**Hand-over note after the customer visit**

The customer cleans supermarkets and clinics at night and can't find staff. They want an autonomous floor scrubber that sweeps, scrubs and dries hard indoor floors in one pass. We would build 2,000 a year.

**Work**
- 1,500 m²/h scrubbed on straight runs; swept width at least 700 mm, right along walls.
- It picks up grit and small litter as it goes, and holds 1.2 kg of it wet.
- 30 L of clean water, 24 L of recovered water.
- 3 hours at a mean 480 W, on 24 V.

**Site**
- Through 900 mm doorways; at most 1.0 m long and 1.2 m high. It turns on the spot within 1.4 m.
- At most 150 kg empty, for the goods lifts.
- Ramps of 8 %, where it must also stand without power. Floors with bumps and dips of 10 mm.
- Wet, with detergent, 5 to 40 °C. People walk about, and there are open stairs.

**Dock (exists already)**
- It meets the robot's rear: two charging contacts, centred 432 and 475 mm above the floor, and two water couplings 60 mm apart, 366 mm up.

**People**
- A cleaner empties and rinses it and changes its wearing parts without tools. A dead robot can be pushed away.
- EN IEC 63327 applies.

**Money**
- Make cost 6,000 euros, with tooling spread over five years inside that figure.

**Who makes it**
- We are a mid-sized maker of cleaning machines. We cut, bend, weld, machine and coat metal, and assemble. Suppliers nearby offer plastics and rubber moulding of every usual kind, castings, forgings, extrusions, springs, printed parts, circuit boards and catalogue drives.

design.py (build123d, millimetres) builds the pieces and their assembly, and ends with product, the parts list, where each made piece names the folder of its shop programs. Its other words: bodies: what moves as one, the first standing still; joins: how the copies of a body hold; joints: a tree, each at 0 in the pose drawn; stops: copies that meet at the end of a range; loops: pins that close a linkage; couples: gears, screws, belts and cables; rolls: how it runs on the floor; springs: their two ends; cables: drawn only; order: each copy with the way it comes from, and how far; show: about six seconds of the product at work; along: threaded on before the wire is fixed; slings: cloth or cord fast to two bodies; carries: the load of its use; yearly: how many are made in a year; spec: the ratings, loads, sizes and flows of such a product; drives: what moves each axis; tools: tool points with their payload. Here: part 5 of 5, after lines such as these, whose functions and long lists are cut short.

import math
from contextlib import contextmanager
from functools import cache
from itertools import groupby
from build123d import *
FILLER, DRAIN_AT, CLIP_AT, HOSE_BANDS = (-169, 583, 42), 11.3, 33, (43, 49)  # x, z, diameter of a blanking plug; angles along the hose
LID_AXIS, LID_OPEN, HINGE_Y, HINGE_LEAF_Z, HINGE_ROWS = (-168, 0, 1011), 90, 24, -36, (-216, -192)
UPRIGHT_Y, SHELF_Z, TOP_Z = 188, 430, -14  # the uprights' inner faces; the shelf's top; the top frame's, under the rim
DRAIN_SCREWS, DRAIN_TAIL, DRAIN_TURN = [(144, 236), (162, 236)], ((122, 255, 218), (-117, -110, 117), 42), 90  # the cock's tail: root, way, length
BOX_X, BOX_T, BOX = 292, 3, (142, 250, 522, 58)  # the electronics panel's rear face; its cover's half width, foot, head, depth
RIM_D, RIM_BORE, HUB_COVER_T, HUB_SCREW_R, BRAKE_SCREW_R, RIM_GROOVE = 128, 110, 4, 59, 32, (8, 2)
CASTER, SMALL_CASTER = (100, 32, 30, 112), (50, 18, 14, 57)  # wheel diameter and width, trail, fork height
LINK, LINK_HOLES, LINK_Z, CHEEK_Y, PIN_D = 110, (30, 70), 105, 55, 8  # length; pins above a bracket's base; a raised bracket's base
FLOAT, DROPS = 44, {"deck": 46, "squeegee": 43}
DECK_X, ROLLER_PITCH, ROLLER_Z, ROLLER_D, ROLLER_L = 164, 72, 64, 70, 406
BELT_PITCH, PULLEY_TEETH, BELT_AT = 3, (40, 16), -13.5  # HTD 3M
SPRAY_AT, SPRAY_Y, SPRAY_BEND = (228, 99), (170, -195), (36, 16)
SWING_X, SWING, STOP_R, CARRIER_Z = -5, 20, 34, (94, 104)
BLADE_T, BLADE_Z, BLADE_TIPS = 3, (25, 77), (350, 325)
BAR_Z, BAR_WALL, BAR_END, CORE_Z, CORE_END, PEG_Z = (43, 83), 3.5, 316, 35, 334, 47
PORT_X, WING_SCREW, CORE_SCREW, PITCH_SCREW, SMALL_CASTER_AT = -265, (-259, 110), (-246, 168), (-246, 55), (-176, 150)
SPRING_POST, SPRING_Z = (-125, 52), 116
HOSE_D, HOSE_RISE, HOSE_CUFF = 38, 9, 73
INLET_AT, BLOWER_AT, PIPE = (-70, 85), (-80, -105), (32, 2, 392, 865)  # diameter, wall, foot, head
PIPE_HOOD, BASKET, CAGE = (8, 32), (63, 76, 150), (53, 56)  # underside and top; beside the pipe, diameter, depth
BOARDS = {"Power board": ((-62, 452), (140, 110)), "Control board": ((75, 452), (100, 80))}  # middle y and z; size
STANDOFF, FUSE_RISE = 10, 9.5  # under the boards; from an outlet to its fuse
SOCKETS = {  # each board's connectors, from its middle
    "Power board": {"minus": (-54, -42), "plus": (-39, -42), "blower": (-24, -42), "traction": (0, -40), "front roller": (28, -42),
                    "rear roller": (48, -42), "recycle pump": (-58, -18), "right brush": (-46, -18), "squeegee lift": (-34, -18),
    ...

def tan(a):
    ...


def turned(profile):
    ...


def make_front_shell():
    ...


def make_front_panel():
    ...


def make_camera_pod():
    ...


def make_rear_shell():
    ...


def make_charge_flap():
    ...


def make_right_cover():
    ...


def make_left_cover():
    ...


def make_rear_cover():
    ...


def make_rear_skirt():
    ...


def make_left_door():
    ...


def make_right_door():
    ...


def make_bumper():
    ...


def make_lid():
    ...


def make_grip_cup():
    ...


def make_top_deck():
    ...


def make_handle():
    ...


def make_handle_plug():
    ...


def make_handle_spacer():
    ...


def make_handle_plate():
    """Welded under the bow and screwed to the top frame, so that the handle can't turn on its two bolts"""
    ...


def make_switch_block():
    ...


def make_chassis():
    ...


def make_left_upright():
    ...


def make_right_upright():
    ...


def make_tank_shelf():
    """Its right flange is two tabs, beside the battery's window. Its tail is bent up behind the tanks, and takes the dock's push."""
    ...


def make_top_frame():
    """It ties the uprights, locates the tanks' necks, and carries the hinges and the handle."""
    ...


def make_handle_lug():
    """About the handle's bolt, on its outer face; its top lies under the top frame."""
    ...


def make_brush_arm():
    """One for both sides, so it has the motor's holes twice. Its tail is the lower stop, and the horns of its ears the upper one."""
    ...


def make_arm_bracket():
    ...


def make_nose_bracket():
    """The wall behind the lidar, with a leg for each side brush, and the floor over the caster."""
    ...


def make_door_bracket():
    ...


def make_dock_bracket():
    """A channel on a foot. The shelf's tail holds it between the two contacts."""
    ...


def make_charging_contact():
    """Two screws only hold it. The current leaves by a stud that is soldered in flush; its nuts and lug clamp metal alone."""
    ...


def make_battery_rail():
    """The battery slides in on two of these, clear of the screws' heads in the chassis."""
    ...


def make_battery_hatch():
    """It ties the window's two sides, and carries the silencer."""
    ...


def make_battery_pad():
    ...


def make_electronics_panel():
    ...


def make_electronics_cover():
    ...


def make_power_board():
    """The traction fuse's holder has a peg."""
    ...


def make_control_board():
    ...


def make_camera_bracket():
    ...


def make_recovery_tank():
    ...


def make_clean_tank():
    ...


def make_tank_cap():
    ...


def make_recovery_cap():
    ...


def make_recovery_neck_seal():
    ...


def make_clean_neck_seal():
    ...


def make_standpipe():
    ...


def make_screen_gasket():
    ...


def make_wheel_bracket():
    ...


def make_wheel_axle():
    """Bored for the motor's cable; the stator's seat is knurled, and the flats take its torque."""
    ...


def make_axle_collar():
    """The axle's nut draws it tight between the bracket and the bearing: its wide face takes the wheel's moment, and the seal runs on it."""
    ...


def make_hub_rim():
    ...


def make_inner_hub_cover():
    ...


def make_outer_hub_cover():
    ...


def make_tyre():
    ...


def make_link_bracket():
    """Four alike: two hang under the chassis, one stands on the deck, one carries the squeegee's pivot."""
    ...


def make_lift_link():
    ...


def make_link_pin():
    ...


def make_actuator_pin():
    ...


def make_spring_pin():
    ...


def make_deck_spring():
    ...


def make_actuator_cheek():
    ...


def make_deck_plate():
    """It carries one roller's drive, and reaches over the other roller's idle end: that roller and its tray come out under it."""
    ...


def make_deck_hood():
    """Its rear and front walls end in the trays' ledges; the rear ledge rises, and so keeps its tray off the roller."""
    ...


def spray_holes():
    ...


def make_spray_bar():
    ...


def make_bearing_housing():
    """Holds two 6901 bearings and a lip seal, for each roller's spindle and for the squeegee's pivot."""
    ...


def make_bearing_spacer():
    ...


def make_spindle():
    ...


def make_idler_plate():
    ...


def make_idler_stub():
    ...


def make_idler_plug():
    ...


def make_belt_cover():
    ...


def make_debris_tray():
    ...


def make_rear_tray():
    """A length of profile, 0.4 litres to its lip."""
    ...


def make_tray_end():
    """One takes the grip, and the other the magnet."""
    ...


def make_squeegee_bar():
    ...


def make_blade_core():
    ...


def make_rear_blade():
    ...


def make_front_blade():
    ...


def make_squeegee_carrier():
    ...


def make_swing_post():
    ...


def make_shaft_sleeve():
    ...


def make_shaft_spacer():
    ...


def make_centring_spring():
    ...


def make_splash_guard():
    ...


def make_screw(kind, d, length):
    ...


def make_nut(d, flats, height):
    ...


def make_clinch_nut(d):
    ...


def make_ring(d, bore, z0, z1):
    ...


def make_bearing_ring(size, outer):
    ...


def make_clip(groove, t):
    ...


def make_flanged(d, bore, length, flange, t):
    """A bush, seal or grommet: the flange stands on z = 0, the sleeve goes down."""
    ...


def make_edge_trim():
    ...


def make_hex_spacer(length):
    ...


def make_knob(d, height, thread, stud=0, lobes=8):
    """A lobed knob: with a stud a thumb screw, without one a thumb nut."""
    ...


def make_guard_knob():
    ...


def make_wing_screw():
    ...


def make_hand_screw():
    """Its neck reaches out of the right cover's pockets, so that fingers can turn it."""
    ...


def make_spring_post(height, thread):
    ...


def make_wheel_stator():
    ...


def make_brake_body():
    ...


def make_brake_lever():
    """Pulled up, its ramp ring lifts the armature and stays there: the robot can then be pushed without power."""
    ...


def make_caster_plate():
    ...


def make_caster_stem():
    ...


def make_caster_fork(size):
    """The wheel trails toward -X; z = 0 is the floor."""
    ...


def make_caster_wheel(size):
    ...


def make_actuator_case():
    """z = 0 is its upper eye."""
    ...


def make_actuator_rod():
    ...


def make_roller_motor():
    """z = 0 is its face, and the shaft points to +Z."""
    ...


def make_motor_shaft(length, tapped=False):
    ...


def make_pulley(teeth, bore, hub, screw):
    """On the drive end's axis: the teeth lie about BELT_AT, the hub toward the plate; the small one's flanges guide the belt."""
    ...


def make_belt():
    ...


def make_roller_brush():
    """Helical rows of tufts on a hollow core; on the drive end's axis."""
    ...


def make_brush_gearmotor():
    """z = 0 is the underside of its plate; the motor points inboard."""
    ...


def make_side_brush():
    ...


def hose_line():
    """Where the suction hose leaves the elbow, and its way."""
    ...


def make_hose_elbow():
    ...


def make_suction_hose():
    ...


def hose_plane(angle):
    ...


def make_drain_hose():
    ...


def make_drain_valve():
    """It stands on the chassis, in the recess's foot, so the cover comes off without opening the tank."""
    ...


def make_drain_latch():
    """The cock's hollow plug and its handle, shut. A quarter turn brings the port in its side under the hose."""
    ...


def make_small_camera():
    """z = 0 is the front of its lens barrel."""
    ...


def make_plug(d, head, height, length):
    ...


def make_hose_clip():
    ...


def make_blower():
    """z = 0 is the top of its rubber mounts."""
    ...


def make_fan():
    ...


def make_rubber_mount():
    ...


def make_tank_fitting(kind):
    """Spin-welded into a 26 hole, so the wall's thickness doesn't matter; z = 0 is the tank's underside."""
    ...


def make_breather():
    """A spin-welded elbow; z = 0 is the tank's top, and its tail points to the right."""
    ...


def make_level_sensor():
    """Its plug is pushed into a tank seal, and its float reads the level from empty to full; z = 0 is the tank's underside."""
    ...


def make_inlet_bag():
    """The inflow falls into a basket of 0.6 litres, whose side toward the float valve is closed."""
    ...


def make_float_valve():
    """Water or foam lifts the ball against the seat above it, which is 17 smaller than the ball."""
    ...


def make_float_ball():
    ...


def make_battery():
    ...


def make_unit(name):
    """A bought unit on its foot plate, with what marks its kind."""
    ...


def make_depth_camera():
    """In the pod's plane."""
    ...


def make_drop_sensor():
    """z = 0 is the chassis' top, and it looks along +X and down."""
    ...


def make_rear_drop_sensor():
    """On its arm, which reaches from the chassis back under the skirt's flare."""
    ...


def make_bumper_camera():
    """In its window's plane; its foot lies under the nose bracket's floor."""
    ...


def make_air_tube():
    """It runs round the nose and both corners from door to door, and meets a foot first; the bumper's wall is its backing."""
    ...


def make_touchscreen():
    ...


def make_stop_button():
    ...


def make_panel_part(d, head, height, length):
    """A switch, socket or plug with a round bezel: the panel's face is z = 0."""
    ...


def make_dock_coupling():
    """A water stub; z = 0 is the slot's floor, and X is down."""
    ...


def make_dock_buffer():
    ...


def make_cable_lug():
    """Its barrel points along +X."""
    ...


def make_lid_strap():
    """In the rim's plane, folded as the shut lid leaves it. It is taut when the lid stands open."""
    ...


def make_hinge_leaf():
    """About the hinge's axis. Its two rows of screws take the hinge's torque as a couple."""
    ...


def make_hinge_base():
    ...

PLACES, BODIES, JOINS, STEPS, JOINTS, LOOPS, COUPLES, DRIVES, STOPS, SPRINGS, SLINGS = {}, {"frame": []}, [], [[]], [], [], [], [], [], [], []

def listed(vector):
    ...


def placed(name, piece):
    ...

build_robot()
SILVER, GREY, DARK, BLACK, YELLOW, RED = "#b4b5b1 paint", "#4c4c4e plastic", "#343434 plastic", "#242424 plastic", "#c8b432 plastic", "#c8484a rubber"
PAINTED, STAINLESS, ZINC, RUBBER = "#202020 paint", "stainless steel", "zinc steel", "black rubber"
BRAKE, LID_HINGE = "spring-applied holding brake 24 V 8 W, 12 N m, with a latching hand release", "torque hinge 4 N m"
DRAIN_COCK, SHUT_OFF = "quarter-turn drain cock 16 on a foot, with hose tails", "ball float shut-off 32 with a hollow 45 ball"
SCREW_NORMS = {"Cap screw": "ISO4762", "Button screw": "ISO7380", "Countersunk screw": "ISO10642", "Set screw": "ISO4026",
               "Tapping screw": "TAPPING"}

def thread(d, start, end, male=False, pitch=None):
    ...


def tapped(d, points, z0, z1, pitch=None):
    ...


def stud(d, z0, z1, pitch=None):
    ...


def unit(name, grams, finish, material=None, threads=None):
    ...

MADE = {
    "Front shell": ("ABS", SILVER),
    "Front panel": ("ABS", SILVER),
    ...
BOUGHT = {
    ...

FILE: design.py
    "Hose fitting": unit("spin-weld tank fitting with an 8 tail", 6, BLACK, "HDPE"),
    "Strainer": unit("spin-weld tank outlet with an 8 tail and a lift-off screen", 12, BLACK, "HDPE"),
    "Level sensor": unit("reed-chain level sender 5 V, 10 to 180 ohm, 435 long", 70, BLACK, "PP"),
    "Inlet bag": unit("inlet hood 32 with a twist-off strainer basket", 110, GREY, "PP"),
    "Float valve": unit(SHUT_OFF, 70, GREY, "PP"),
    "Battery": unit("battery LiFePO4 24 V 60 Ah, 60 A continuous and 120 A for 10 s, with protection board, thermistor and a fused charging port "
                    "behind a diode", 16000, "#23364e plastic"),
    "Grommet": unit("grommet for a 20 hole", 2, RUBBER, "rubber EPDM"),
    "Large grommet": unit("grommet for a 30 hole", 3, RUBBER, "rubber EPDM"),
    "Wall grommet": unit("grommet for a 40 hole", 4, RUBBER, "rubber EPDM"),
    "Small grommet": unit("grommet for an 11 hole", 1, RUBBER, "rubber EPDM"),
    "Spacer 90": unit("hexagon spacer M5 x 90", 55, ZINC, "steel", stud(5, 0, -5) + tapped(5, [(0, 0)], 90, 81.5)),
    "Spacer 70": unit("hexagon spacer M5 x 70", 42, ZINC, "steel", stud(5, 0, -5) + tapped(5, [(0, 0)], 70, 61.5)),
    "Spacer 10": unit("hexagon spacer M5 x 10", 6, ZINC, "steel", stud(5, 0, -5) + tapped(5, [(0, 0)], 10, 1.5)),
    "Traction driver": unit("dual brushless servo driver 24 V 2 x 30 A with brake outputs", 450, PAINTED),
    "Brush driver": unit("brushless driver 24 V 20 A", 160, PAINTED),
    "Computer": unit("fanless navigation computer with radio 24 V 35 W, with 12 V and USB outputs", 1100, "aluminium"),
    "Loudspeaker": unit("loudspeaker 8 ohm 3 W", 45, BLACK),
    "Pump": unit("diaphragm pump 24 V 20 W 3 L/min", 600, BLACK),
    "Filter": unit("water filter with cartridge, 5 inch", 420, "#3a6ea8 plastic"),
    "Silencer": unit("exhaust silencer 34 with elbow", 120, BLACK),
    "Contactor": unit("contactor 24 V 100 A", 300, BLACK),
    "Main fuse": unit("fuse block 32 V with a slow 60 A and a 5 A fuse", 60, BLACK),
    "Water valve": unit("solenoid water valve 24 V 5 W", 110, BLACK),
    "Drop sensor": unit("time-of-flight drop sensor 5 V, 250 Hz, 2 degree beam", 14, BLACK),
    "Bumper switch": unit("air-pressure bumper switch 24 V", 20, BLACK),
    "Air tube": unit("air-wave safety edge 13 x 21, self-adhesive, with end plugs and a nipple", 95, "#343434 rubber", "rubber EPDM"),
    "Lidar": unit("planar lidar 12 V 3 W", 170, BLACK),
    "Depth camera": unit("depth camera USB 5 V 3 W", 75, "#6c6e72 plastic", None,
                         [thread(3, (y, -3, -16), (y, 3, -16)) for y in (-18, 18)]),
    "Bumper camera": unit("depth camera USB 5 V 3 W, on its foot", 85, "#1a1a1c plastic"),
    "Small camera": unit("colour camera USB 5 V 1 W", 8, BLACK),
    "Touchscreen": unit("touchscreen 10.1 inch 12 V 8 W", 850, "#141416 plastic"),
    "Stop button": unit("emergency stop button 22, two closed contacts 24 V", 45, "#e8391f plastic", None, stud(22, 0, -14, 1)),
    "Charging socket": unit("charging socket 30 V 40 A", 40, BLACK, None, stud(22, 0, -14, 1)),
    "Isolator": unit("main switch 24 V 10 A", 35, "#e8391f plastic", None, stud(22, 0, -14, 1)),
    "Key switch": unit("key switch 19, 24 V", 30, BLACK, None, stud(19, 0, -14, 1)),
    "Push button": unit("push button 16, 24 V", 12, BLACK, None, stud(16, 0, -14, 1)),
    "Panel nut M22": unit("panel nut M22x1", 4, "nickel", "brass", tapped(22, [(0, 0)], 0, 3, 1)),
    "Panel nut M19": unit("panel nut M19x1", 3, "nickel", "brass", tapped(19, [(0, 0)], 0, 3, 1)),
    "Panel nut M16": unit("panel nut M16x1", 2, "nickel", "brass", tapped(16, [(0, 0)], 0, 3, 1)),
    "Dock coupling": unit("docking water coupling with check valve", 40, BLACK, "PP", stud(16, 0, -32, 1.5)),
    "Lid strap": unit("lid stay, webbing 15 with two eyelets", 6, BLACK, "fabric"),
    "Strap sleeve": unit("spacer sleeve 10 x 5.3 x 11", 5, ZINC, "steel"),
    "Hinge base": unit(LID_HINGE, 30, PAINTED, "steel"),
    "Hinge leaf": unit(LID_HINGE, 30, PAINTED, "steel"),
    "Brake lever": unit(BRAKE, 70, YELLOW, "steel"),
    "Cable seal": unit("cable sealing grommet, 8 in a 12 bore", 1, RUBBER, "rubber EPDM"),
    "Tray grip": unit("pull knob 18 with a stem, 76 long", 8, YELLOW, "ABS"),
    "Small shaft seal": unit("lip seal 15 x 21 x 3", 1, RUBBER, "rubber NBR"),
    "Rear drop sensor": unit("time-of-flight drop sensor 5 V, 250 Hz, 2 degree beam, on an arm", 25, BLACK),
    "Dock buffer": unit("self-adhesive rubber buffer 9 x 40", 4, RUBBER, "rubber EPDM"),
    "Diverter valve": unit("three-way solenoid water valve 24 V 5 W", 140, BLACK),
    "Cable lug": unit("ring lug M5 for 6 mm2, tinned copper", 3, "nickel", "copper"),
    "Edge trim": unit("edge trim for an 8 plate, cut to length", 12, RUBBER, "rubber EPDM"),
    "Drain grommet": unit("grommet for a 60 hole", 7, RUBBER, "rubber EPDM"),
    "Float ball": unit(SHUT_OFF, 9, "white plastic", "PP"),
    "Flanged screw M5x10": unit("flanged button screw M5x10, ISO 7380-2, stainless", 2.6, STAINLESS, "stainless steel", stud(5, 0, -10)),
}
STANDARD = {
    "Bearing 6004 inner ring": "BEARING 6004",
    "Bearing 6004 outer ring": "BEARING 6004",
    "Bearing 6003 inner ring": "BEARING 6003",
    "Bearing 6003 outer ring": "BEARING 6003",
    "Bearing 6901 inner ring": "BEARING 6901",
    "Bearing 6901 outer ring": "BEARING 6901",
    "Clinch nut M4": "CLINCH M4",
    "Clinch nut M5": "CLINCH M5",
    "Clinch nut M6": "CLINCH M6",
    "Clip 7": "DIN6799 7",
    "Dog pin": "ISO2338 5x26",
    "Insert": "INSERT M6x12",
    "Standoff": "STANDOFF M3x10",
    "Magnet": "MAGNET 12x3",
}
NUTS = {
    "Nut M4": "ISO4032 M4",
    "Thin nut M6": "ISO4035 M6",
    "Lock nut M6": "ISO7040 M6",
    "Lock nut M8": "ISO7040 M8",
    "Lock nut M10": "ISO7040 M10",
    "Thin nut M16": "ISO4035 M16x1.5",
    "Thin nut M20": "ISO4035 M20x1.5",
}
WASHERS = {"Washer M20": "ISO7089 M20", "Spring washer M5": "DIN137 M5"}
TERMINAL_PARTS = {"Contact stud": "STUD M5x16", "Contact nut": "ISO4032 M5"}
SCREWS = {name: name.replace(kind, norm) for name in PLACES for kind, norm in SCREW_NORMS.items() if name.startswith(kind)}


# ======== Cables and hoses
def socket(board, name):
    (y, z), (u, v) = BOARDS[board][0], SOCKETS[board][name]
    return BOX_X + STANDOFF + 2, y + u, z + v


def power(name):
    return socket("Power board", name)


def control(name):
    return socket("Control board", name)


def bolt(name):
    """Where a ring lug lies on one of the power board's two bolt terminals."""
    x, y, z = power(name)
    return x + 8, y, z


def rounded(corners, radius):
    """Points and directions along straight legs that meet in bends; a short leg is shared between its two bends."""
    points = [Vector(*c) for c in corners]
    legs = [b - a for a, b in zip(points, points[1:])]
    wish = [0, *(radius * tan(a.get_angle(b) / 2) for a, b in zip(legs, legs[1:])), 0]
    room = [min(1, (leg.length - 0.6) / max(wish[k] + wish[k + 1], 0.1)) for k, leg in enumerate(legs)]
    marks = [(points[0], legs[0])]
    for k in range(1, len(legs)):
        reach = wish[k] * min(room[k - 1], room[k])
        marks += [(points[k] - legs[k - 1].normalized() * reach, legs[k - 1]), (points[k] + legs[k].normalized() * reach, legs[k])]
    return [(listed(point), listed(way.normalized())) for point, way in marks + [(points[-1], legs[-1])]]


def cable(d, finish, *runs):
    """Each run is a body and the corners that are tied to it; between two runs the cable hangs free."""
    return {"d": d, "finish": finish, "through": [[body, *mark] for body, *corners in runs for mark in rounded(corners, 3.4 * d)]}


LIVE, LEAD, DATA, HOSE = "#b02820 rubber", RUBBER, "#707478 rubber", "#b8c8d0 rubber"
# Rails
#   Battery, 24 V 60 Ah, 60 A continuous and 120 A for 10 s: through the fuse block; charged at 25 A through its own port, from the dock or the socket.
#   Motor rail, 24 V: 17 A mean, 47 A with every load at its rating, 90 A with all at their peak. Slow 60 A fuse, 100 A contactor, 16 mm2 leads,
#     bolt terminals on the power board. The contactor's coil runs through the stop button and the key switch.
#   Logic rail, 24 V 3 A: 5 A fuse, isolator, control board. It feeds fan and computer, makes 5 V for the sensors, and stays on at a stop.
# Drivers and inputs
#   Hub motors (20 A peak each), Hall sensors, encoders and brakes (0.4 A): traction driver behind 40 A, a cable through each axle and one to each brake.
#   Roller motors (15 A peak each): one brush driver each, behind 15 A.
#   Blower (12.5 A, with its own commutation): behind 15 A, run by a line from the control board.
#   Pumps, side brushes (1 A each) and water valve: fused low-side switches on the power board. Lift actuators (1.5 A): its two H-bridges.
#   Four drop sensors, bumper switch, level senders, push button, stop button and key switch: inputs of the control board. Diverter valve: its output.
#   Lidar and touchscreen (12 V), five cameras (USB) and loudspeaker: computer.
CABLES = [
    # Suction hose to the inlet standpipe
    cable(36, LEAD, ("squeegee bar", (-168, 0, 144), (-162, 0, 145)), ("frame", (-77, 55, 227), (-70, 85, 368), (-70, 85, 394))),
    # Recovery tank to the drain cock
    cable(25, LEAD, ("frame", (5, 145, 412), (5, 145, 335), (100, 234, 240))),
    # Clean tank to the water valve
    cable(12, HOSE, ("frame", (186, 133, 410), (186, 133, 385))),
    # Water valve to the clean pump
    cable(12, HOSE, ("frame", (186, 133, 339), (186, 133, 273))),
    # Clean pump to the spray bar
    cable(12, HOSE, ("frame", (186, 103, 273), (186, 103, 296)), ("deck", (228, 170, 296), (228, 170, 131))),
    # Recovery tank to the recycle pump
    cable(12, HOSE, ("frame", (-40, 145, 410), (-40, 145, 322), (30, 128, 320), (124, 139, 322), (124, 139, 273))),
    # Recycle pump to the diverter valve
    cable(12, HOSE, ("frame", (124, 169, 273), (124, 169, 289))),
    # Diverter valve to the dock's drain coupling
    cable(12, HOSE, ("frame", (115, 169, 339), (115, 169, 384), (-101, 169, 384), (-101, 30, 368), (-146, 30, 368))),
    # Diverter valve to the first filter
    cable(12, HOSE, ("frame", (133, 169, 339), (133, 169, 400), (-122, 175, 402), (-122, -160, 400), (-85, -222, 450), (-70, -230, 598),
                     (-22, -230, 598))),
    # First filter to the second
    cable(12, HOSE, ("frame", (62, -230, 598), (118, -230, 598))),
    # Second filter to the clean tank
    cable(12, HOSE, ("frame", (202, -230, 598), (255, -230, 598), (268, -228, 392), (200, -130, 352), (200, -130, 410))),
    # Dock's fill coupling to the clean tank
    cable(12, HOSE, ("frame", (-146, -30, 368), (-100, -30, 368), (-105, 160, 414), (60, 165, 415), (250, 170, 405), (235, 70, 346),
                     (235, 70, 410))),
    # Clean tank's vent and overflow, down to the floor
    cable(12, HOSE, ("frame", (88, -20, 875), (88, -140, 875), (255, -180, 826), (255, -182, 560), (222, -208, 470), (226, -214, 300),
                     (235, -218, 230), (235, -218, 170))),
    # Bumper's air tube to its switch
    cable(4, HOSE, ("frame", (500, 0, 50), (480, 0, 50), (455, 70, 90), (410, 100, 116), (396, 100, 118), (378, 100, 118))),
    # Battery plus to the main fuse
    cable(8, LIVE, ("frame", (162, -130, 346), (176, -130, 346), (258, -45, 289), (239, 78, 288), (202, 173, 265), (173, 181, 259),
                    (159, 224, 263), (108, 207, 294), (108, 207, 319))),
    # Main fuse to the contactor
    cable(8, LIVE, ("frame", (118, 209, 319), (118, 209, 285), (172, 219, 284), (172, 219, 310))),
    # Contactor to the power board
    cable(8, LIVE, ("frame", (198, 219, 310), (198, 219, 258), (261, 253, 308), (245, 163, 328), (244, -64, 347), (266, -107, 370),
                    (313, -107, 366), bolt("plus"))),
    # Battery minus to the power board
    cable(8, LEAD, ("frame", (162, -150, 346), (245, -150, 346), (262, -120, 372), (322, -120, 368), bolt("minus"))),
    # Left hub motor, with its Hall sensors and encoder
    cable(8, LEAD, ("frame", (0, 245, 88), (0, 227, 70), (0, 135, 70), (23, 154, 149), (137, 123, 184), (205, 69, 163), (202, 83, 285),
                    (267, -55, 300), (257, -58, 379), (313, -57, 380), (313, -57, 354))),
    # Left brake
    cable(4, LEAD, ("frame", (0, 197, 111), (0, 197, 132), (60, 197, 136), (62, 150, 170), (80, 142, 188), (185, 134, 188), (210, 75, 176),
                    (210, 73, 270), (278, -49, 287), (282, -51, 372), (313, -50, 372), (313, -50, 354))),
    # Right hub motor, with its Hall sensors and encoder
    cable(8, LEAD, ("frame", (0, -245, 88), (0, -227, 70), (0, -135, 70), (0, -135, 186), (175, -130, 186), (205, -74, 168),
                    (205, -68, 270), (255, -67, 300), (255, -67, 379), (313, -67, 380), (313, -67, 354))),
    # Right brake
    cable(4, LEAD, ("frame", (0, -197, 111), (0, -197, 132), (60, -197, 136), (62, -150, 170), (80, -142, 188), (185, -134, 188),
                    (210, -75, 176), (210, -73, 260), (282, -70, 290), (282, -72, 372), (313, -73, 372), (313, -74, 354))),
    # Rear roller motor
    cable(6, LEAD, ("deck", (156, 180, 128), (175, 180, 128)),
          ("frame", (197, 112, 126), (176, 69, 131), (153, 70, 289), (266, 85, 329), (252, 106, 371), (313, 107, 378), (313, 107, 354))),
    # Front roller motor
    cable(6, LEAD, ("deck", (172, -180, 128), (153, -180, 128)),
          ("frame", (133, -112, 126), (156, -77, 142), (161, -71, 211), (250, -48, 220), (260, 37, 297), (262, 55, 376), (313, 45, 372),
           (313, 45, 354))),
    # Blower
    cable(6, LEAD, ("frame", (-65, -72, 246), (-62, -40, 246), (-62, -30, 213), (-62, 25, 213), (-19, 120, 245), (14, 133, 264),
                    (167, 130, 271), (181, 54, 280), (260, 37, 279), (287, -107, 275), (267, -114, 381), (345, -110, 380), (322, -86, 410),
                    power("blower"))),
    # Traction driver supply
    cable(7, LIVE, ("frame", (313, -88, 354), (313, -88, 370), (342, -82, 381), (346, -62, 414), power("traction"))),
    # Front roller driver supply
    cable(5, LIVE, ("frame", (313, 34, 354), (313, 34, 375), (330, -15, 390), (333, -34, 410), power("front roller"))),
    # Rear roller driver supply
    cable(5, LIVE, ("frame", (313, 96, 354), (312, 96, 374), (341, 60, 384), (346, -13, 384), (337, -14, 410), power("rear roller"))),
    # Recycle pump
    cable(4, LEAD, ("frame", (85, 154, 260), (85, 154, 269), (105, 126, 284), (160, 123, 283), (165, 94, 289), (259, 26, 306),
                    (267, -18, 374), (316, -14, 381), (335, -120, 434), power("recycle pump"))),
    # Clean pump
    cable(4, LEAD, ("frame", (250, 118, 260), (250, 118, 280), (266, 40, 311), (268, -2, 339), (269, -2, 370), (319, 0, 379),
                    (327, -18, 434), power("clean pump"))),
    # Water valve
    cable(3, LEAD, ("frame", (207, 131, 370), (225, 131, 370), (269, 60, 360), (272, 0, 362), (320, -6, 378), (336, -6, 434),
                    power("valve"))),
    # Diverter valve
    cable(3, LEAD, ("frame", (145, 155, 324), (160, 155, 324), (215, 165, 335), (274, 124, 355), (295, 102, 365), (340, 93, 377),
                    (326, 93, 433), control("diverter"))),
    # Deck actuator
    cable(4, LEAD, ("deck actuator", (232, 0, 312), (238, 0, 312)),
          ("frame", (274, -10, 376), (320, -2, 386), (319, -42, 434), power("deck lift"))),
    # Squeegee actuator
    cable(4, LEAD, ("squeegee actuator", (-80, 20, 312), (-80, 26, 312)),
          ("frame", (-35, 75, 345), (-18, 125, 345), (160, 124, 345), (175, 90, 345), (262, 30, 365), (276, -8, 365), (322, -10, 392),
           (322, -96, 434), power("squeegee lift"))),
    # Left side brush
    cable(4, LEAD, ("left brush arm", (387, 150, 83), (375, 150, 83)),
          ("frame", (310, 140, 108), (246, 74, 135), (246, 74, 250), (274, -8, 277), (272, -8, 362), (337, 0, 363), (329, -30, 434),
           power("left brush"))),
    # Right side brush
    cable(4, LEAD, ("right brush arm", (387, -150, 83), (375, -150, 83)),
          ("frame", (310, -140, 108), (244, -74, 134), (246, -77, 251), (278, -115, 295), (281, -126, 373), (330, -124, 376),
           (330, -108, 434), power("right brush"))),
    # Front drop sensor
    cable(3, DATA, ("frame", (376, 0, 218), (365, 0, 218), (367, 24, 226), (288, 49, 231), (280, 36, 366), (323, 40, 394), (326, 34, 466),
                    control("front drop"))),
    # Left drop sensor
    cable(3, DATA, ("frame", (313, 176, 218), (295, 173, 218), (281, 150, 240), (282, 99, 300), (284, 99, 368), (329, 106, 372),
                    (320, 81, 420), control("left drop"))),
    # Right drop sensor
    cable(3, DATA, ("frame", (313, -176, 218), (295, -173, 218), (281, -140, 230), (283, 50, 240), (281, 52, 368), (322, 51, 368),
                    (322, 67, 420), control("right drop"))),
    # Rear drop sensor
    cable(3, DATA, ("frame", (-189, 0, 186), (-178, 0, 186), (-178, 100, 182), (-156, 122, 178), (-156, 122, 240), (-30, 135, 290),
                    (20, 124, 292), (160, 123, 292), (175, 80, 305), (280, 48, 320), (280, 47, 378), (330, 44, 380), (332, 34, 477),
                    control("rear drop"))),
    # Bumper switch
    cable(3, DATA, ("frame", (365, 85, 119), (365, 72, 119), (285, 72, 119), (241, 67, 140), (244, 67, 239), (288, 80, 277),
                    (283, 114, 378), (326, 104, 382), (326, 94, 420), control("bumper"))),
    # Recovery tank level
    cable(3, DATA, ("frame", (-25, -140, 416), (-25, -140, 404), (-22, 124, 404), (160, 123, 402), (180, 112, 400), (262, 116, 384),
                    (323, 115, 376), (322, 115, 432), control("recovery level"))),
    # Clean tank level
    cable(3, DATA, ("frame", (165, -30, 416), (165, -30, 404), (250, -30, 404), (268, 105, 393), (276, 112, 382), (328, 110, 382),
                    (328, 115, 443), control("clean level"))),

    # Logic supply from the main fuse
    cable(4, LIVE, ("frame", (85, 207, 319), (85, 207, 300), (125, 205, 262), (168, 209, 242), (181, 164, 247), (205, 178, 290),
                    (262, 175, 345), (277, 41, 381), (324, 43, 381), (324, 42, 420), control("supply"))),
    # Logic return to the battery
    cable(4, LEAD, ("frame", (162, -140, 354), (174, -140, 354), (187, -88, 360), (247, -21, 356), (270, 41, 380), (338, 42, 365),
                    (337, 44, 420), (304, 44, 420))),
    # Blower's run signal
    cable(3, DATA, ("frame", (-55, -79, 236), (-50, -45, 236), (-58, -28, 208), (-57, 25, 210), (-18, 122, 222), (15, 123, 268),
                    (158, 122, 268), (160, 82, 278), (267, 70, 314), (275, 94, 316), (276, 96, 374), (322, 98, 373), (322, 107, 420),
                    control("blower"))),
    # Fan
    cable(2.5, LEAD, ("frame", (362, 62, 335), (360, 62, 469), (359, 60, 483), (346, 60, 486), (323, 62, 484), control("fan"))),
    # Contactor coil
    cable(3, LEAD, ("frame", (185, 222, 310), (185, 220, 264), (247, 212, 315), (246, 170, 319), (280, 149, 344), (281, 50, 379),
                    (328, 49, 380), (328, 54, 420), control("contactor"))),
    # Traction driver bus
    cable(3, DATA, ("frame", (313, -24, 354), (313, -24, 388), (318, 9, 396), (318, 17, 431), (318, 34, 433), control("traction"))),
    # Front roller driver bus
    cable(3, DATA, ("frame", (313, 56, 354), (313, 56, 366), (334, 58, 380), (334, 30, 420), (334, 34, 444), control("front roller"))),
    # Rear roller driver bus
    cable(3, DATA, ("frame", (313, 118, 354), (313, 118, 366), (342, 110, 380), (342, 40, 440), (342, 34, 455), control("rear roller"))),
    # Link between the boards
    cable(5, DATA, ("frame", power("link"), (328, -28, 498), (328, 50, 484), control("link"))),
    # Computer: 24 V and serial line
    cable(5, LEAD, ("frame", control("computer"), (324, 77, 484), (326, 94, 505), (305, 96, 514), (303, 100, 570), (310, 102, 680),
                    (320, 54, 690), (320, 54, 663))),
    # Isolator
    cable(3, LEAD, ("frame", (-149, 20, 906), (-147, 20, 945), (-120, 100, 938), (-77, 152, 924), (39, 152, 893), (268, 119, 845),
                    (300, 124, 800), (300, 123, 505), (320, 129, 489), (317, 116, 461), control("isolator"))),
    # Key switch
    cable(3, DATA, ("frame", (-197, 0, 948), (-188, 0, 951), (-172, -2, 943), (-140, -2, 943), (-121, 95, 942), (-77, 156, 929),
                    (40, 156, 897), (275, 100, 850), (300, 112, 800), (300, 112, 510), (322, 107, 502), (322, 105, 484), control("key"))),
    # Push button
    cable(3, DATA, ("frame", (-231, 0, 957), (-222, 0, 956), (-207, 7, 959), (-186, 6, 953), (-172, 2, 943), (-141, 2, 943),
                    (-124, 98, 943), (-79, 160, 929), (40, 160, 897), (272, 104, 842), (300, 118, 800), (300, 118, 508), (326, 118, 495),
                    (326, 116, 472), control("button"))),
    # Stop button
    cable(4, LEAD, ("lid", (-60, 10, 1015), (-60, 25, 1015), (-75, 35, 1018)),
          ("frame", (-105, 76, 1022), (-122, 75, 1023), (-128, 76, 977), (-127, 92, 938), (-75, 148, 922), (43, 148, 905), (275, 78, 857),
           (295, 96, 803), (304, 108, 519), (328, 103, 509), (326, 92, 484), control("stop"))),
    # Touchscreen
    cable(5, LEAD, ("lid", (13, 40, 1022), (-10, 40, 1027)),
          ("frame", (-102, 62, 1029), (-122, 68, 1026), (-129, 66, 975), (-119, 80, 939), (-72, 143, 931), (45, 143, 910), (278, 74, 846),
           (318, 32, 822), (320, 42, 704), (320, 40, 663))),
    # Loudspeaker
    cable(3, LEAD, ("frame", (308, -122, 633), (308, -122, 680), (315, -55, 682), (315, -55, 663))),
    # Lidar
    cable(4, DATA, ("frame", (334, 28, 232), (334, 140, 232), (305, 169, 270), (306, 173, 640), (325, 109, 708), (325, 29, 707),
                    (324, 28, 663))),
    # Left bumper camera
    cable(4, DATA, ("frame", (447, 113, 109), (439, 109, 97), (400, 96, 104), (300, 81, 110), (246, 67, 140), (246, 67, 220),
                    (300, 82, 226), (312, 158, 240), (311, 163, 640), (316, 105, 712), (316, 16, 712), (316, 16, 663))),
    # Right bumper camera
    cable(4, DATA, ("frame", (447, -113, 109), (439, -109, 97), (400, -96, 104), (300, -86, 110), (246, -67, 140), (246, -67, 220),
                    (300, -82, 226), (310, -160, 240), (310, -164, 640), (322, -110, 700), (322, -42, 700), (322, -42, 663))),
    # Depth camera
    cable(4, DATA, ("frame", (369, 0, 800), (346, 0, 810), (344, -3, 772), (311, 5, 780), (311, 3, 720), (320, 3, 690), (320, 3, 663))),
    # Colour camera
    cable(4, DATA, ("frame", (357, 0, 756), (345, 0, 756), (340, -5, 777), (307, -6, 775), (308, -9, 720), (320, -10, 690),
                    (320, -10, 663))),
    # Dock camera
    cable(4, DATA, ("frame", (-226, 0, 521), (-142, 0, 521), (-141, -60, 600), (-138, -75, 940), (-119, -95, 939), (-76, -150, 926),
                    (44, -150, 909), (280, -70, 852), (312, -28, 800), (320, -28, 700), (320, -28, 663))),
    # Dock contact, plus
    cable(5, LIVE, ("frame", (-218, 0, 455), (-218, 0, 436), (-175, -20, 412), (-140, -40, 412), (-135, -150, 385), (-80, -212, 381),
                    (56, -212, 381), (56, -188, 381))),
    # Dock contact, minus
    cable(5, LEAD, ("frame", (-223, 0, 412), (-223, 0, 394), (-173, -13, 400), (-135, -40, 407), (-118, -153, 364), (-82, -218, 375),
                    (70, -218, 381), (70, -188, 381))),
    # Charging socket
    cable(6, LEAD, ("frame", (-149, -20, 884), (-149, -20, 860), (-143, -82, 600), (-140, -105, 400), (-128, -170, 390), (-80, -222, 388),
                    (84, -224, 381), (84, -188, 381))),
]


if __name__ == "__main__":
    assembly = Compound(children=[
        *placed("Front shell", make_front_shell()),  # Front shell
        *placed("Front panel", make_front_panel()),  # Front panel
        *placed("Rear shell", make_rear_shell()),  # Rear shell
        *placed("Camera pod", make_camera_pod()),  # Camera pod
        *placed("Charge flap", make_charge_flap()),  # Charge flap
        *placed("Right cover", make_right_cover()),  # Right cover
        *placed("Left cover", make_left_cover()),  # Left cover
        *placed("Rear cover", make_rear_cover()),  # Rear cover
        *placed("Rear skirt", make_rear_skirt()),  # Rear skirt
        *placed("Left door", make_left_door()),  # Left door
        *placed("Right door", make_right_door()),  # Right door
        *placed("Bumper", make_bumper()),  # Bumper
        *placed("Lid", make_lid()),  # Lid
        *placed("Grip cup", make_grip_cup()),  # Grip cup
        *placed("Top deck", make_top_deck()),  # Top deck
        *placed("Switch block", make_switch_block()),  # Switch block
        *placed("Electronics cover", make_electronics_cover()),  # Electronics cover
        *placed("Belt cover", make_belt_cover()),  # Belt cover
        *placed("Debris tray", make_debris_tray()),  # Debris tray
        *placed("Tank cap", make_tank_cap()),  # Tank cap
        *placed("Splash guard", make_splash_guard()),  # Splash guard
        *placed("Blade core", make_blade_core()),  # Blade core
        *placed("Tyre", make_tyre()),  # Tyre
        *placed("Squeegee bar", make_squeegee_bar()),  # Squeegee bar
        *placed("Recovery tank", make_recovery_tank()),  # Recovery tank
        *placed("Clean tank", make_clean_tank()),  # Clean tank
        *placed("Standpipe", make_standpipe()),  # Standpipe
        *placed("Handle", make_handle()),  # Handle
        *placed("Handle plug", make_handle_plug()),  # Handle plug
        *placed("Handle plate", make_handle_plate()),  # Handle plate
        *placed("Handle spacer", make_handle_spacer()),  # Handle spacer
        *placed("Chassis", make_chassis()),  # Chassis
        *placed("Left upright", make_left_upright()),  # Left upright
        *placed("Right upright", make_right_upright()),  # Right upright
        *placed("Tank shelf", make_tank_shelf()),  # Tank shelf
        *placed("Top frame", make_top_frame()),  # Top frame
        *placed("Nose bracket", make_nose_bracket()),  # Nose bracket
        *placed("Door bracket", make_door_bracket()),  # Door bracket
        *placed("Dock bracket", make_dock_bracket()),  # Dock bracket
        *placed("Electronics panel", make_electronics_panel()),  # Electronics panel
        *placed("Camera bracket", make_camera_bracket()),  # Camera bracket
        *placed("Wheel bracket", make_wheel_bracket()),  # Wheel bracket
        *placed("Link bracket", make_link_bracket()),  # Link bracket
        *placed("Lift link", make_lift_link()),  # Lift link
        *placed("Actuator cheek", make_actuator_cheek()),  # Actuator cheek
        *placed("Deck plate", make_deck_plate()),  # Deck plate
        *placed("Deck hood", make_deck_hood()),  # Deck hood
        *placed("Spray bar", make_spray_bar()),  # Spray bar
        *placed("Idler plate", make_idler_plate()),  # Idler plate
        *placed("Squeegee carrier", make_squeegee_carrier()),  # Squeegee carrier
        *placed("Charging contact", make_charging_contact()),  # Charging contact
        *placed("Battery pad", make_battery_pad()),  # Battery pad
        *placed("Screen gasket", make_screen_gasket()),  # Screen gasket
        *placed("Rear blade", make_rear_blade()),  # Rear blade
        *placed("Front blade", make_front_blade()),  # Front blade
        *placed("Wheel axle", make_wheel_axle()),  # Wheel axle
        *placed("Hub rim", make_hub_rim()),  # Hub rim
        *placed("Inner hub cover", make_inner_hub_cover()),  # Inner hub cover
        *placed("Outer hub cover", make_outer_hub_cover()),  # Outer hub cover
        *placed("Link pin", make_link_pin()),  # Link pin
        *placed("Actuator pin", make_actuator_pin()),  # Actuator pin
        *placed("Bearing housing", make_bearing_housing()),  # Bearing housing
        *placed("Bearing spacer", make_bearing_spacer()),  # Bearing spacer
        *placed("Spindle", make_spindle()),  # Spindle
        *placed("Idler stub", make_idler_stub()),  # Idler stub
        *placed("Idler plug", make_idler_plug()),  # Idler plug
        *placed("Swing post", make_swing_post()),  # Swing post
        *placed("Shaft sleeve", make_shaft_sleeve()),  # Shaft sleeve
        *placed("Shaft spacer", make_shaft_spacer()),  # Shaft spacer
        *placed("Centring spring", make_centring_spring()),  # Centring spring
        *placed("Power board", make_power_board()),  # Power board
        *placed("Control board", make_control_board()),  # Control board
        *placed("Axle collar", make_axle_collar()),  # Axle collar
        *placed("Spring pin", make_spring_pin()),  # Spring pin
        *placed("Deck spring", make_deck_spring()),  # Deck spring
        *placed("Rear tray", make_rear_tray()),  # Rear tray
        *placed("Tray end", make_tray_end()),  # Tray end
        *placed("Brush arm", make_brush_arm()),  # Brush arm
        *placed("Arm bracket", make_arm_bracket()),  # Arm bracket
        *placed("Battery rail", make_battery_rail()),  # Battery rail
        *placed("Battery hatch", make_battery_hatch()),  # Battery hatch
        *placed("Handle lug", make_handle_lug()),  # Handle lug
        *placed("Recovery cap", make_recovery_cap()),  # Recovery cap
        *placed("Recovery neck seal", make_recovery_neck_seal()),  # Recovery neck seal
        *placed("Clean neck seal", make_clean_neck_seal()),  # Clean neck seal
        *placed("Wheel stator", make_wheel_stator()),  # Wheel stator
        *placed("Wheel rotor", make_ring(RIM_BORE - 0.1, 101, 42, 70)),  # Wheel rotor
        *placed("Encoder head", make_ring(52, 25.1, 38.6, 40.2)),  # Encoder head
        *placed("Encoder ring", make_ring(52, 44, 36, 38)),  # Encoder ring
        *placed("Shaft seal", make_ring(32.3, 25, 18.5, 23.5)),  # Shaft seal
        *placed("Brake body", make_brake_body()),  # Brake body
        *placed("Brake disc", make_ring(75, 49.92, 18.5, 24)),  # Brake disc
        *placed("Caster plate", make_caster_plate()),  # Caster plate
        *placed("Caster fork", make_caster_fork(CASTER)),  # Caster fork
        *placed("Caster wheel", make_caster_wheel(CASTER)),  # Caster wheel
        *placed("Small caster stem", make_caster_stem()),  # Small caster stem
        *placed("Small caster fork", make_caster_fork(SMALL_CASTER)),  # Small caster fork
        *placed("Small caster wheel", make_caster_wheel(SMALL_CASTER)),  # Small caster wheel
        *placed("Link bush", make_flanged(10.03, 8.04, 3, 15, 1)),  # Link bush
        *placed("Actuator case", make_actuator_case()),  # Actuator case
        *placed("Actuator rod", make_actuator_rod()),  # Actuator rod
        *placed("Roller motor", make_roller_motor()),  # Roller motor
        *placed("Roller motor shaft", make_motor_shaft(28)),  # Roller motor shaft
        *placed("Motor pulley", make_pulley(PULLEY_TEETH[1], 8, 18, 4)),  # Motor pulley
        *placed("Roller pulley", make_pulley(PULLEY_TEETH[0], 12, 24, 4)),  # Roller pulley
        *placed("Belt", make_belt()),  # Belt
        *placed("Roller brush", make_roller_brush()),  # Roller brush
        *placed("Idler thumb screw", make_knob(18, 12, 5, 10)),  # Idler thumb screw
        *placed("Spray bar plug", make_plug(6.4, 8, 1.5, 6)),  # Spray bar plug
        *placed("Brush gearmotor", make_brush_gearmotor()),  # Brush gearmotor
        *placed("Brush motor shaft", make_motor_shaft(18, True)),  # Brush motor shaft
        *placed("Side brush", make_side_brush()),  # Side brush
        *placed("Short spring post", make_spring_post(SPRING_Z - LINK_Z - 5, 4.5)),  # Short spring post
        *placed("Long spring post", make_spring_post(SPRING_Z - CARRIER_Z[1], 8)),  # Long spring post
        *placed("Thumb nut", make_knob(24, 20, 10)),  # Thumb nut
        *placed("Thumb screw", make_knob(24, 16, 6, 14)),  # Thumb screw
        *placed("Guard knob", make_guard_knob()),  # Guard knob
        *placed("Wing screw", make_wing_screw()),  # Wing screw
        *placed("Guard nut", make_knob(14, 11, 6)),  # Guard nut
        *placed("Hand screw", make_hand_screw()),  # Hand screw
        *placed("Brush thumb screw", make_knob(18, 12, 4, 12)),  # Brush thumb screw
        *placed("Hose elbow", make_hose_elbow()),  # Hose elbow
        *placed("Suction hose", make_suction_hose()),  # Suction hose
        *placed("Drain hose", make_drain_hose()),  # Drain hose
        *placed("Drain valve", make_drain_valve()),  # Drain valve
        *placed("Drain latch", make_drain_latch()),  # Drain latch
        *placed("Drain cap", make_plug(33.6, 43, 8, 10)),  # Drain cap
        *placed("Hose band", make_ring(44.6, 42.9, -1.5, 1.5)),  # Hose band
        *placed("Hose clip", make_hose_clip()),  # Hose clip
        *placed("Filler plug", make_plug(26, FILLER[2], 3.5, 8)),  # Filler plug
        *placed("Blower", make_blower()),  # Blower
        *placed("Fan", make_fan()),  # Fan
        *placed("Rubber mount", make_rubber_mount()),  # Rubber mount
        *placed("Blower sleeve", make_ring(39, 30.3, -47, 15)),  # Blower sleeve
        *placed("Pipe seal", make_flanged(39.1, 31, 7, 48, 3)),  # Pipe seal
        *placed("Breather", make_breather()),  # Breather
        *placed("Drain fitting", make_tank_fitting("drain")),  # Drain fitting
        *placed("Hose fitting", make_tank_fitting("hose")),  # Hose fitting
        *placed("Strainer", make_tank_fitting("strainer")),  # Strainer
        *placed("Level sensor", make_level_sensor()),  # Level sensor
        *placed("Inlet bag", make_inlet_bag()),  # Inlet bag
        *placed("Float valve", make_float_valve()),  # Float valve
        *placed("Battery", make_battery()),  # Battery
        *placed("Grommet", make_flanged(20.8, 17, 8, 25, 2)),  # Grommet
        *placed("Large grommet", make_flanged(31, 27, 5, 35, 2)),  # Large grommet
        *placed("Wall grommet", make_flanged(41.2, 37, 5, 45, 2)),  # Wall grommet
        *placed("Small grommet", make_flanged(11.5, 9, 7, 15, 1.5)),  # Small grommet
        *placed("Spacer 90", make_hex_spacer(90)),  # Spacer 90
        *placed("Spacer 70", make_hex_spacer(70)),  # Spacer 70
        *placed("Spacer 10", make_hex_spacer(10)),  # Spacer 10
        *placed("Traction driver", make_unit("Traction driver")),  # Traction driver
        *placed("Brush driver", make_unit("Brush driver")),  # Brush driver
        *placed("Computer", make_unit("Computer")),  # Computer
        *placed("Loudspeaker", make_unit("Loudspeaker")),  # Loudspeaker
        *placed("Pump", make_unit("Pump")),  # Pump
        *placed("Filter", make_unit("Filter")),  # Filter
        *placed("Silencer", make_unit("Silencer")),  # Silencer
        *placed("Contactor", make_unit("Contactor")),  # Contactor
        *placed("Main fuse", make_unit("Main fuse")),  # Main fuse
        *placed("Water valve", make_unit("Water valve")),  # Water valve
        *placed("Drop sensor", make_drop_sensor()),  # Drop sensor
        *placed("Bumper switch", make_unit("Bumper switch")),  # Bumper switch
        *placed("Air tube", make_air_tube()),  # Air tube
        *placed("Lidar", make_unit("Lidar")),  # Lidar
        *placed("Depth camera", make_depth_camera()),  # Depth camera
        *placed("Bumper camera", make_bumper_camera()),  # Bumper camera
        *placed("Small camera", make_small_camera()),  # Small camera
        *placed("Touchscreen", make_touchscreen()),  # Touchscreen
        *placed("Stop button", make_stop_button()),  # Stop button
        *placed("Charging socket", make_panel_part(22, 30, 14, 14)),  # Charging socket
        *placed("Isolator", make_panel_part(22, 30, 14, 14)),  # Isolator
        *placed("Key switch", make_panel_part(19, 25, 20, 14)),  # Key switch
        *placed("Push button", make_panel_part(16, 20, 5, 14)),  # Push button
        *placed("Panel nut M22", make_nut(22, 26, 3)),  # Panel nut M22
        *placed("Panel nut M19", make_nut(19, 22, 3)),  # Panel nut M19
        *placed("Panel nut M16", make_nut(16, 19, 3)),  # Panel nut M16
        *placed("Dock coupling", make_dock_coupling()),  # Dock coupling
        *placed("Lid strap", make_lid_strap()),  # Lid strap
        *placed("Strap sleeve", make_ring(10, 5.3, 0, -TOP_Z - 3)),  # Strap sleeve
        *placed("Hinge base", make_hinge_base()),  # Hinge base
        *placed("Hinge leaf", make_hinge_leaf()),  # Hinge leaf
        *placed("Brake lever", make_brake_lever()),  # Brake lever
        *placed("Cable seal", make_flanged(13, 8, 10, 16, 2)),  # Cable seal
        *placed("Tray grip", turned([(0, -3), (6, -3), (6, 0), (7, 0), (7, 2), (4, 4), (4, 64), (9, 70, 2), (9, 76, 2), (0, 76)])),  # Tray grip
        *placed("Small shaft seal", make_ring(21.2, 15, 0, 3)),  # Small shaft seal
        *placed("Rear drop sensor", make_rear_drop_sensor()),  # Rear drop sensor
        *placed("Dock buffer", make_dock_buffer()),  # Dock buffer
        *placed("Diverter valve", make_unit("Diverter valve")),  # Diverter valve
        *placed("Cable lug", make_cable_lug()),  # Cable lug
        *placed("Edge trim", make_edge_trim()),  # Edge trim
        *placed("Drain grommet", make_flanged(61.6, 56, 5, 66, 2)),  # Drain grommet
        *placed("Float ball", make_float_ball()),  # Float ball
        *placed("Bearing 6004 inner ring", make_bearing_ring(6004, False)),  # Bearing 6004 inner ring
        *placed("Bearing 6004 outer ring", make_bearing_ring(6004, True)),  # Bearing 6004 outer ring
        *placed("Bearing 6003 inner ring", make_bearing_ring(6003, False)),  # Bearing 6003 inner ring
        *placed("Bearing 6003 outer ring", make_bearing_ring(6003, True)),  # Bearing 6003 outer ring
        *placed("Bearing 6901 inner ring", make_bearing_ring(6901, False)),  # Bearing 6901 inner ring
        *placed("Bearing 6901 outer ring", make_bearing_ring(6901, True)),  # Bearing 6901 outer ring
        *placed("Nut M4", make_nut(4, 7, 3.2)),  # Nut M4
        *placed("Lock nut M6", make_nut(6, 10, 7)),  # Lock nut M6
        *placed("Lock nut M10", make_nut(10, 16, 11.4)),  # Lock nut M10
        *placed("Thin nut M16", make_nut(16, 24, 8)),  # Thin nut M16
        *placed("Clinch nut M4", make_clinch_nut(4)),  # Clinch nut M4
        *placed("Clinch nut M5", make_clinch_nut(5)),  # Clinch nut M5
        *placed("Clinch nut M6", make_clinch_nut(6)),  # Clinch nut M6
        *placed("Clip 7", make_clip(7, 0.9)),  # Clip 7
        *placed("Dog pin", make_ring(5, 0, 0, 26)),  # Dog pin
        *placed("Insert", make_ring(7, 6, -12, 0)),  # Insert
        *placed("Standoff", make_ring(4.2, 3, 0, STANDOFF)),  # Standoff
        *placed("Magnet", make_ring(12, 0, 0, 3)),  # Magnet
        *placed("Washer M20", make_ring(37, 21, 0, 3)),  # Washer M20
        *placed("Thin nut M20", make_nut(20, 30, 10)),  # Thin nut M20
        *placed("Lock nut M8", make_nut(8, 13, 9.2)),  # Lock nut M8
        *placed("Thin nut M6", make_nut(6, 10, 3.2)),  # Thin nut M6
        *placed("Contact stud", make_ring(5, 0, 0, 16)),  # Contact stud
        *placed("Contact nut", make_nut(5, 8, 4.7)),  # Contact nut
        *placed("Spring washer M5", make_ring(10, 5.3, 0, 0.5)),  # Spring washer M5
        *placed("Button screw M4x12", make_screw("Button screw", 4, 12)),  # Button screw M4x12
        *placed("Button screw M4x16", make_screw("Button screw", 4, 16)),  # Button screw M4x16
        *placed("Button screw M4x8", make_screw("Button screw", 4, 8)),  # Button screw M4x8
        *placed("Button screw M5x10", make_screw("Button screw", 5, 10)),  # Button screw M5x10
        *placed("Flanged screw M5x10", make_screw("Flanged screw", 5, 10)),  # Flanged screw M5x10
        *placed("Button screw M5x14", make_screw("Button screw", 5, 14)),  # Button screw M5x14
        *placed("Button screw M5x20", make_screw("Button screw", 5, 20)),  # Button screw M5x20
        *placed("Button screw M5x8", make_screw("Button screw", 5, 8)),  # Button screw M5x8
        *placed("Button screw M6x14", make_screw("Button screw", 6, 14)),  # Button screw M6x14
        *placed("Button screw M6x16", make_screw("Button screw", 6, 16)),  # Button screw M6x16
        *placed("Cap screw M3x6", make_screw("Cap screw", 3, 6)),  # Cap screw M3x6
        *placed("Cap screw M4x12", make_screw("Cap screw", 4, 12)),  # Cap screw M4x12
        *placed("Cap screw M4x8", make_screw("Cap screw", 4, 8)),  # Cap screw M4x8
        *placed("Cap screw M5x10", make_screw("Cap screw", 5, 10)),  # Cap screw M5x10
        *placed("Cap screw M6x12", make_screw("Cap screw", 6, 12)),  # Cap screw M6x12
        *placed("Cap screw M8x14", make_screw("Cap screw", 8, 14)),  # Cap screw M8x14
        *placed("Cap screw M8x16", make_screw("Cap screw", 8, 16)),  # Cap screw M8x16
        *placed("Countersunk screw M3x10", make_screw("Countersunk screw", 3, 10)),  # Countersunk screw M3x10
        *placed("Set screw M4x5", make_screw("Set screw", 4, 5)),  # Set screw M4x5
        *placed("Set screw M4x6", make_screw("Set screw", 4, 6)),  # Set screw M4x6
        *placed("Cap screw M6x25", make_screw("Cap screw", 6, 25)),  # Cap screw M6x25
        *placed("Cap screw M8x65", make_screw("Cap screw", 8, 65)),  # Cap screw M8x65
        *placed("Button screw M6x10", make_screw("Button screw", 6, 10)),  # Button screw M6x10
        *placed("Cover screw", make_screw("Button screw", 5, 10)),  # Cover screw
        *placed("Tapping screw 3.5x13", make_screw("Tapping screw", 3.5, 13)),  # Tapping screw 3.5x13
        *placed("Tapping screw 4.2x13", make_screw("Tapping screw", 4.2, 13)),  # Tapping screw 4.2x13
        *placed("Tapping screw 4.2x16", make_screw("Tapping screw", 4.2, 16)),  # Tapping screw 4.2x16
        *placed("Tapping screw 4.8x16", make_screw("Tapping screw", 4.8, 16)),  # Tapping screw 4.8x16
    ])

product = {
    "name": "Autonomous floor scrubber",
    "yearly": 2000,
    "pieces": {
        **{name: {"folder": name.lower().replace(" ", "_"), "material": material, "finish": finish}
           for name, (material, finish) in MADE.items()},
        **BOUGHT,
        **{name: {"bought": norm} for name, norm in STANDARD.items()},  # the bearings are sealed on both sides (2RS)
        **{name: {"bought": norm + " stainless", "finish": STAINLESS} for name, norm in {**SCREWS, **NUTS}.items()},
        **{name: {"bought": norm, "finish": STAINLESS} for name, norm in WASHERS.items()},
        **{name: {"bought": norm, "finish": "brass"} for name, norm in TERMINAL_PARTS.items()},
        "Cover screw": {"bought": "ISO7380 M5x10 stainless", "finish": "#242424 paint"},
    },
    "bodies": BODIES,
    "joins": JOINS,
    "joints": JOINTS,
    "stops": STOPS,
    "loops": LOOPS,
    "couples": COUPLES,
    "springs": SPRINGS,
    "slings": SLINGS,
    "drives": DRIVES,
    "rolls": {"along": [1, 0, 0], "wheels": [["left wheel", "Tyre-1"], ["right wheel", "Tyre-2"]]},
    "tools": [{"on": "Deck hood-1", "at": [DECK_X, 0, ROLLER_Z - ROLLER_D / 2], "payload_kg": 1.2}],  # both debris trays, full of wet grit
    "carries": [{"on": ["Clean tank-1"], "newtons": 295}, {"on": ["Recovery tank-1"], "newtons": 235}],  # 30 and 24 litres of water
    "cables": CABLES,
    "order": STEPS[0],
    "show": [
        {"move": {"deck lift": -DROPS["deck"], "deck float.slide": DROPS["deck"] + ROLLER_D / 2 - ROLLER_Z,
                  "squeegee lift": -DROPS["squeegee"], "squeegee float.slide": DROPS["squeegee"] - BLADE_Z[0], "caster": -90}, "seconds": 1},
        {"move": {"roll": 600, "rear roller": 2880, "front roller": 2880, "left side brush": 1080, "right side brush": 1080,
                  "squeegee swing": 12, "caster wheel": 690}, "seconds": 2.5, "steady": True},
        {"move": {"deck lift": 0, "deck float.slide": 0, "squeegee lift": 0, "squeegee float.slide": 0, "squeegee swing": 0}, "seconds": 1},
        {"move": {"lid": LID_OPEN}, "seconds": 1},
        {"move": {"lid": 0}, "seconds": 0.8},
    ],
    "spec": {
        "size": [None, 780, 1070],  # the width is over the side brushes
        "grams": 128000,
        "volts": 24,
        "watts": 480,
        "run_hours": 3,
        "flows": [  # the stretches between the hoses: spray bar, squeegee port, float valve and blower's standpipe, drain cock
            {"of": "water", "bar": 0.3, "in": [SPRAY_AT[0], SPRAY_Y[0], SPRAY_AT[1] + SPRAY_BEND[0] - 2],
             "out": [SPRAY_AT[0], spray_holes()[-1], SPRAY_AT[1] - 3], "bore": 1.2},
            {"of": "air", "in": [PORT_X, 0, BAR_Z[1] - 8], "out": listed(hose_line()[0] + hose_line()[1] * (HOSE_CUFF - 3)), "bore": 25},
            {"of": "air", "in": [BLOWER_AT[0], BLOWER_AT[1] + CAGE[0], PIPE[3] - 10], "out": [*BLOWER_AT, PIPE[2] - 40], "bore": 18},
            {"of": "water", "in": listed(Vector(DRAIN_TAIL[0]) + Vector(DRAIN_TAIL[1]).normalized() * (DRAIN_TAIL[2] - 3)),
             "out": listed(hose_plane(DRAIN_AT + 2.2).offset(5).origin), "open": {"drain cock": DRAIN_TURN}, "shut": {"drain cock": 0}, "bore": 12},
        ],
    },
}
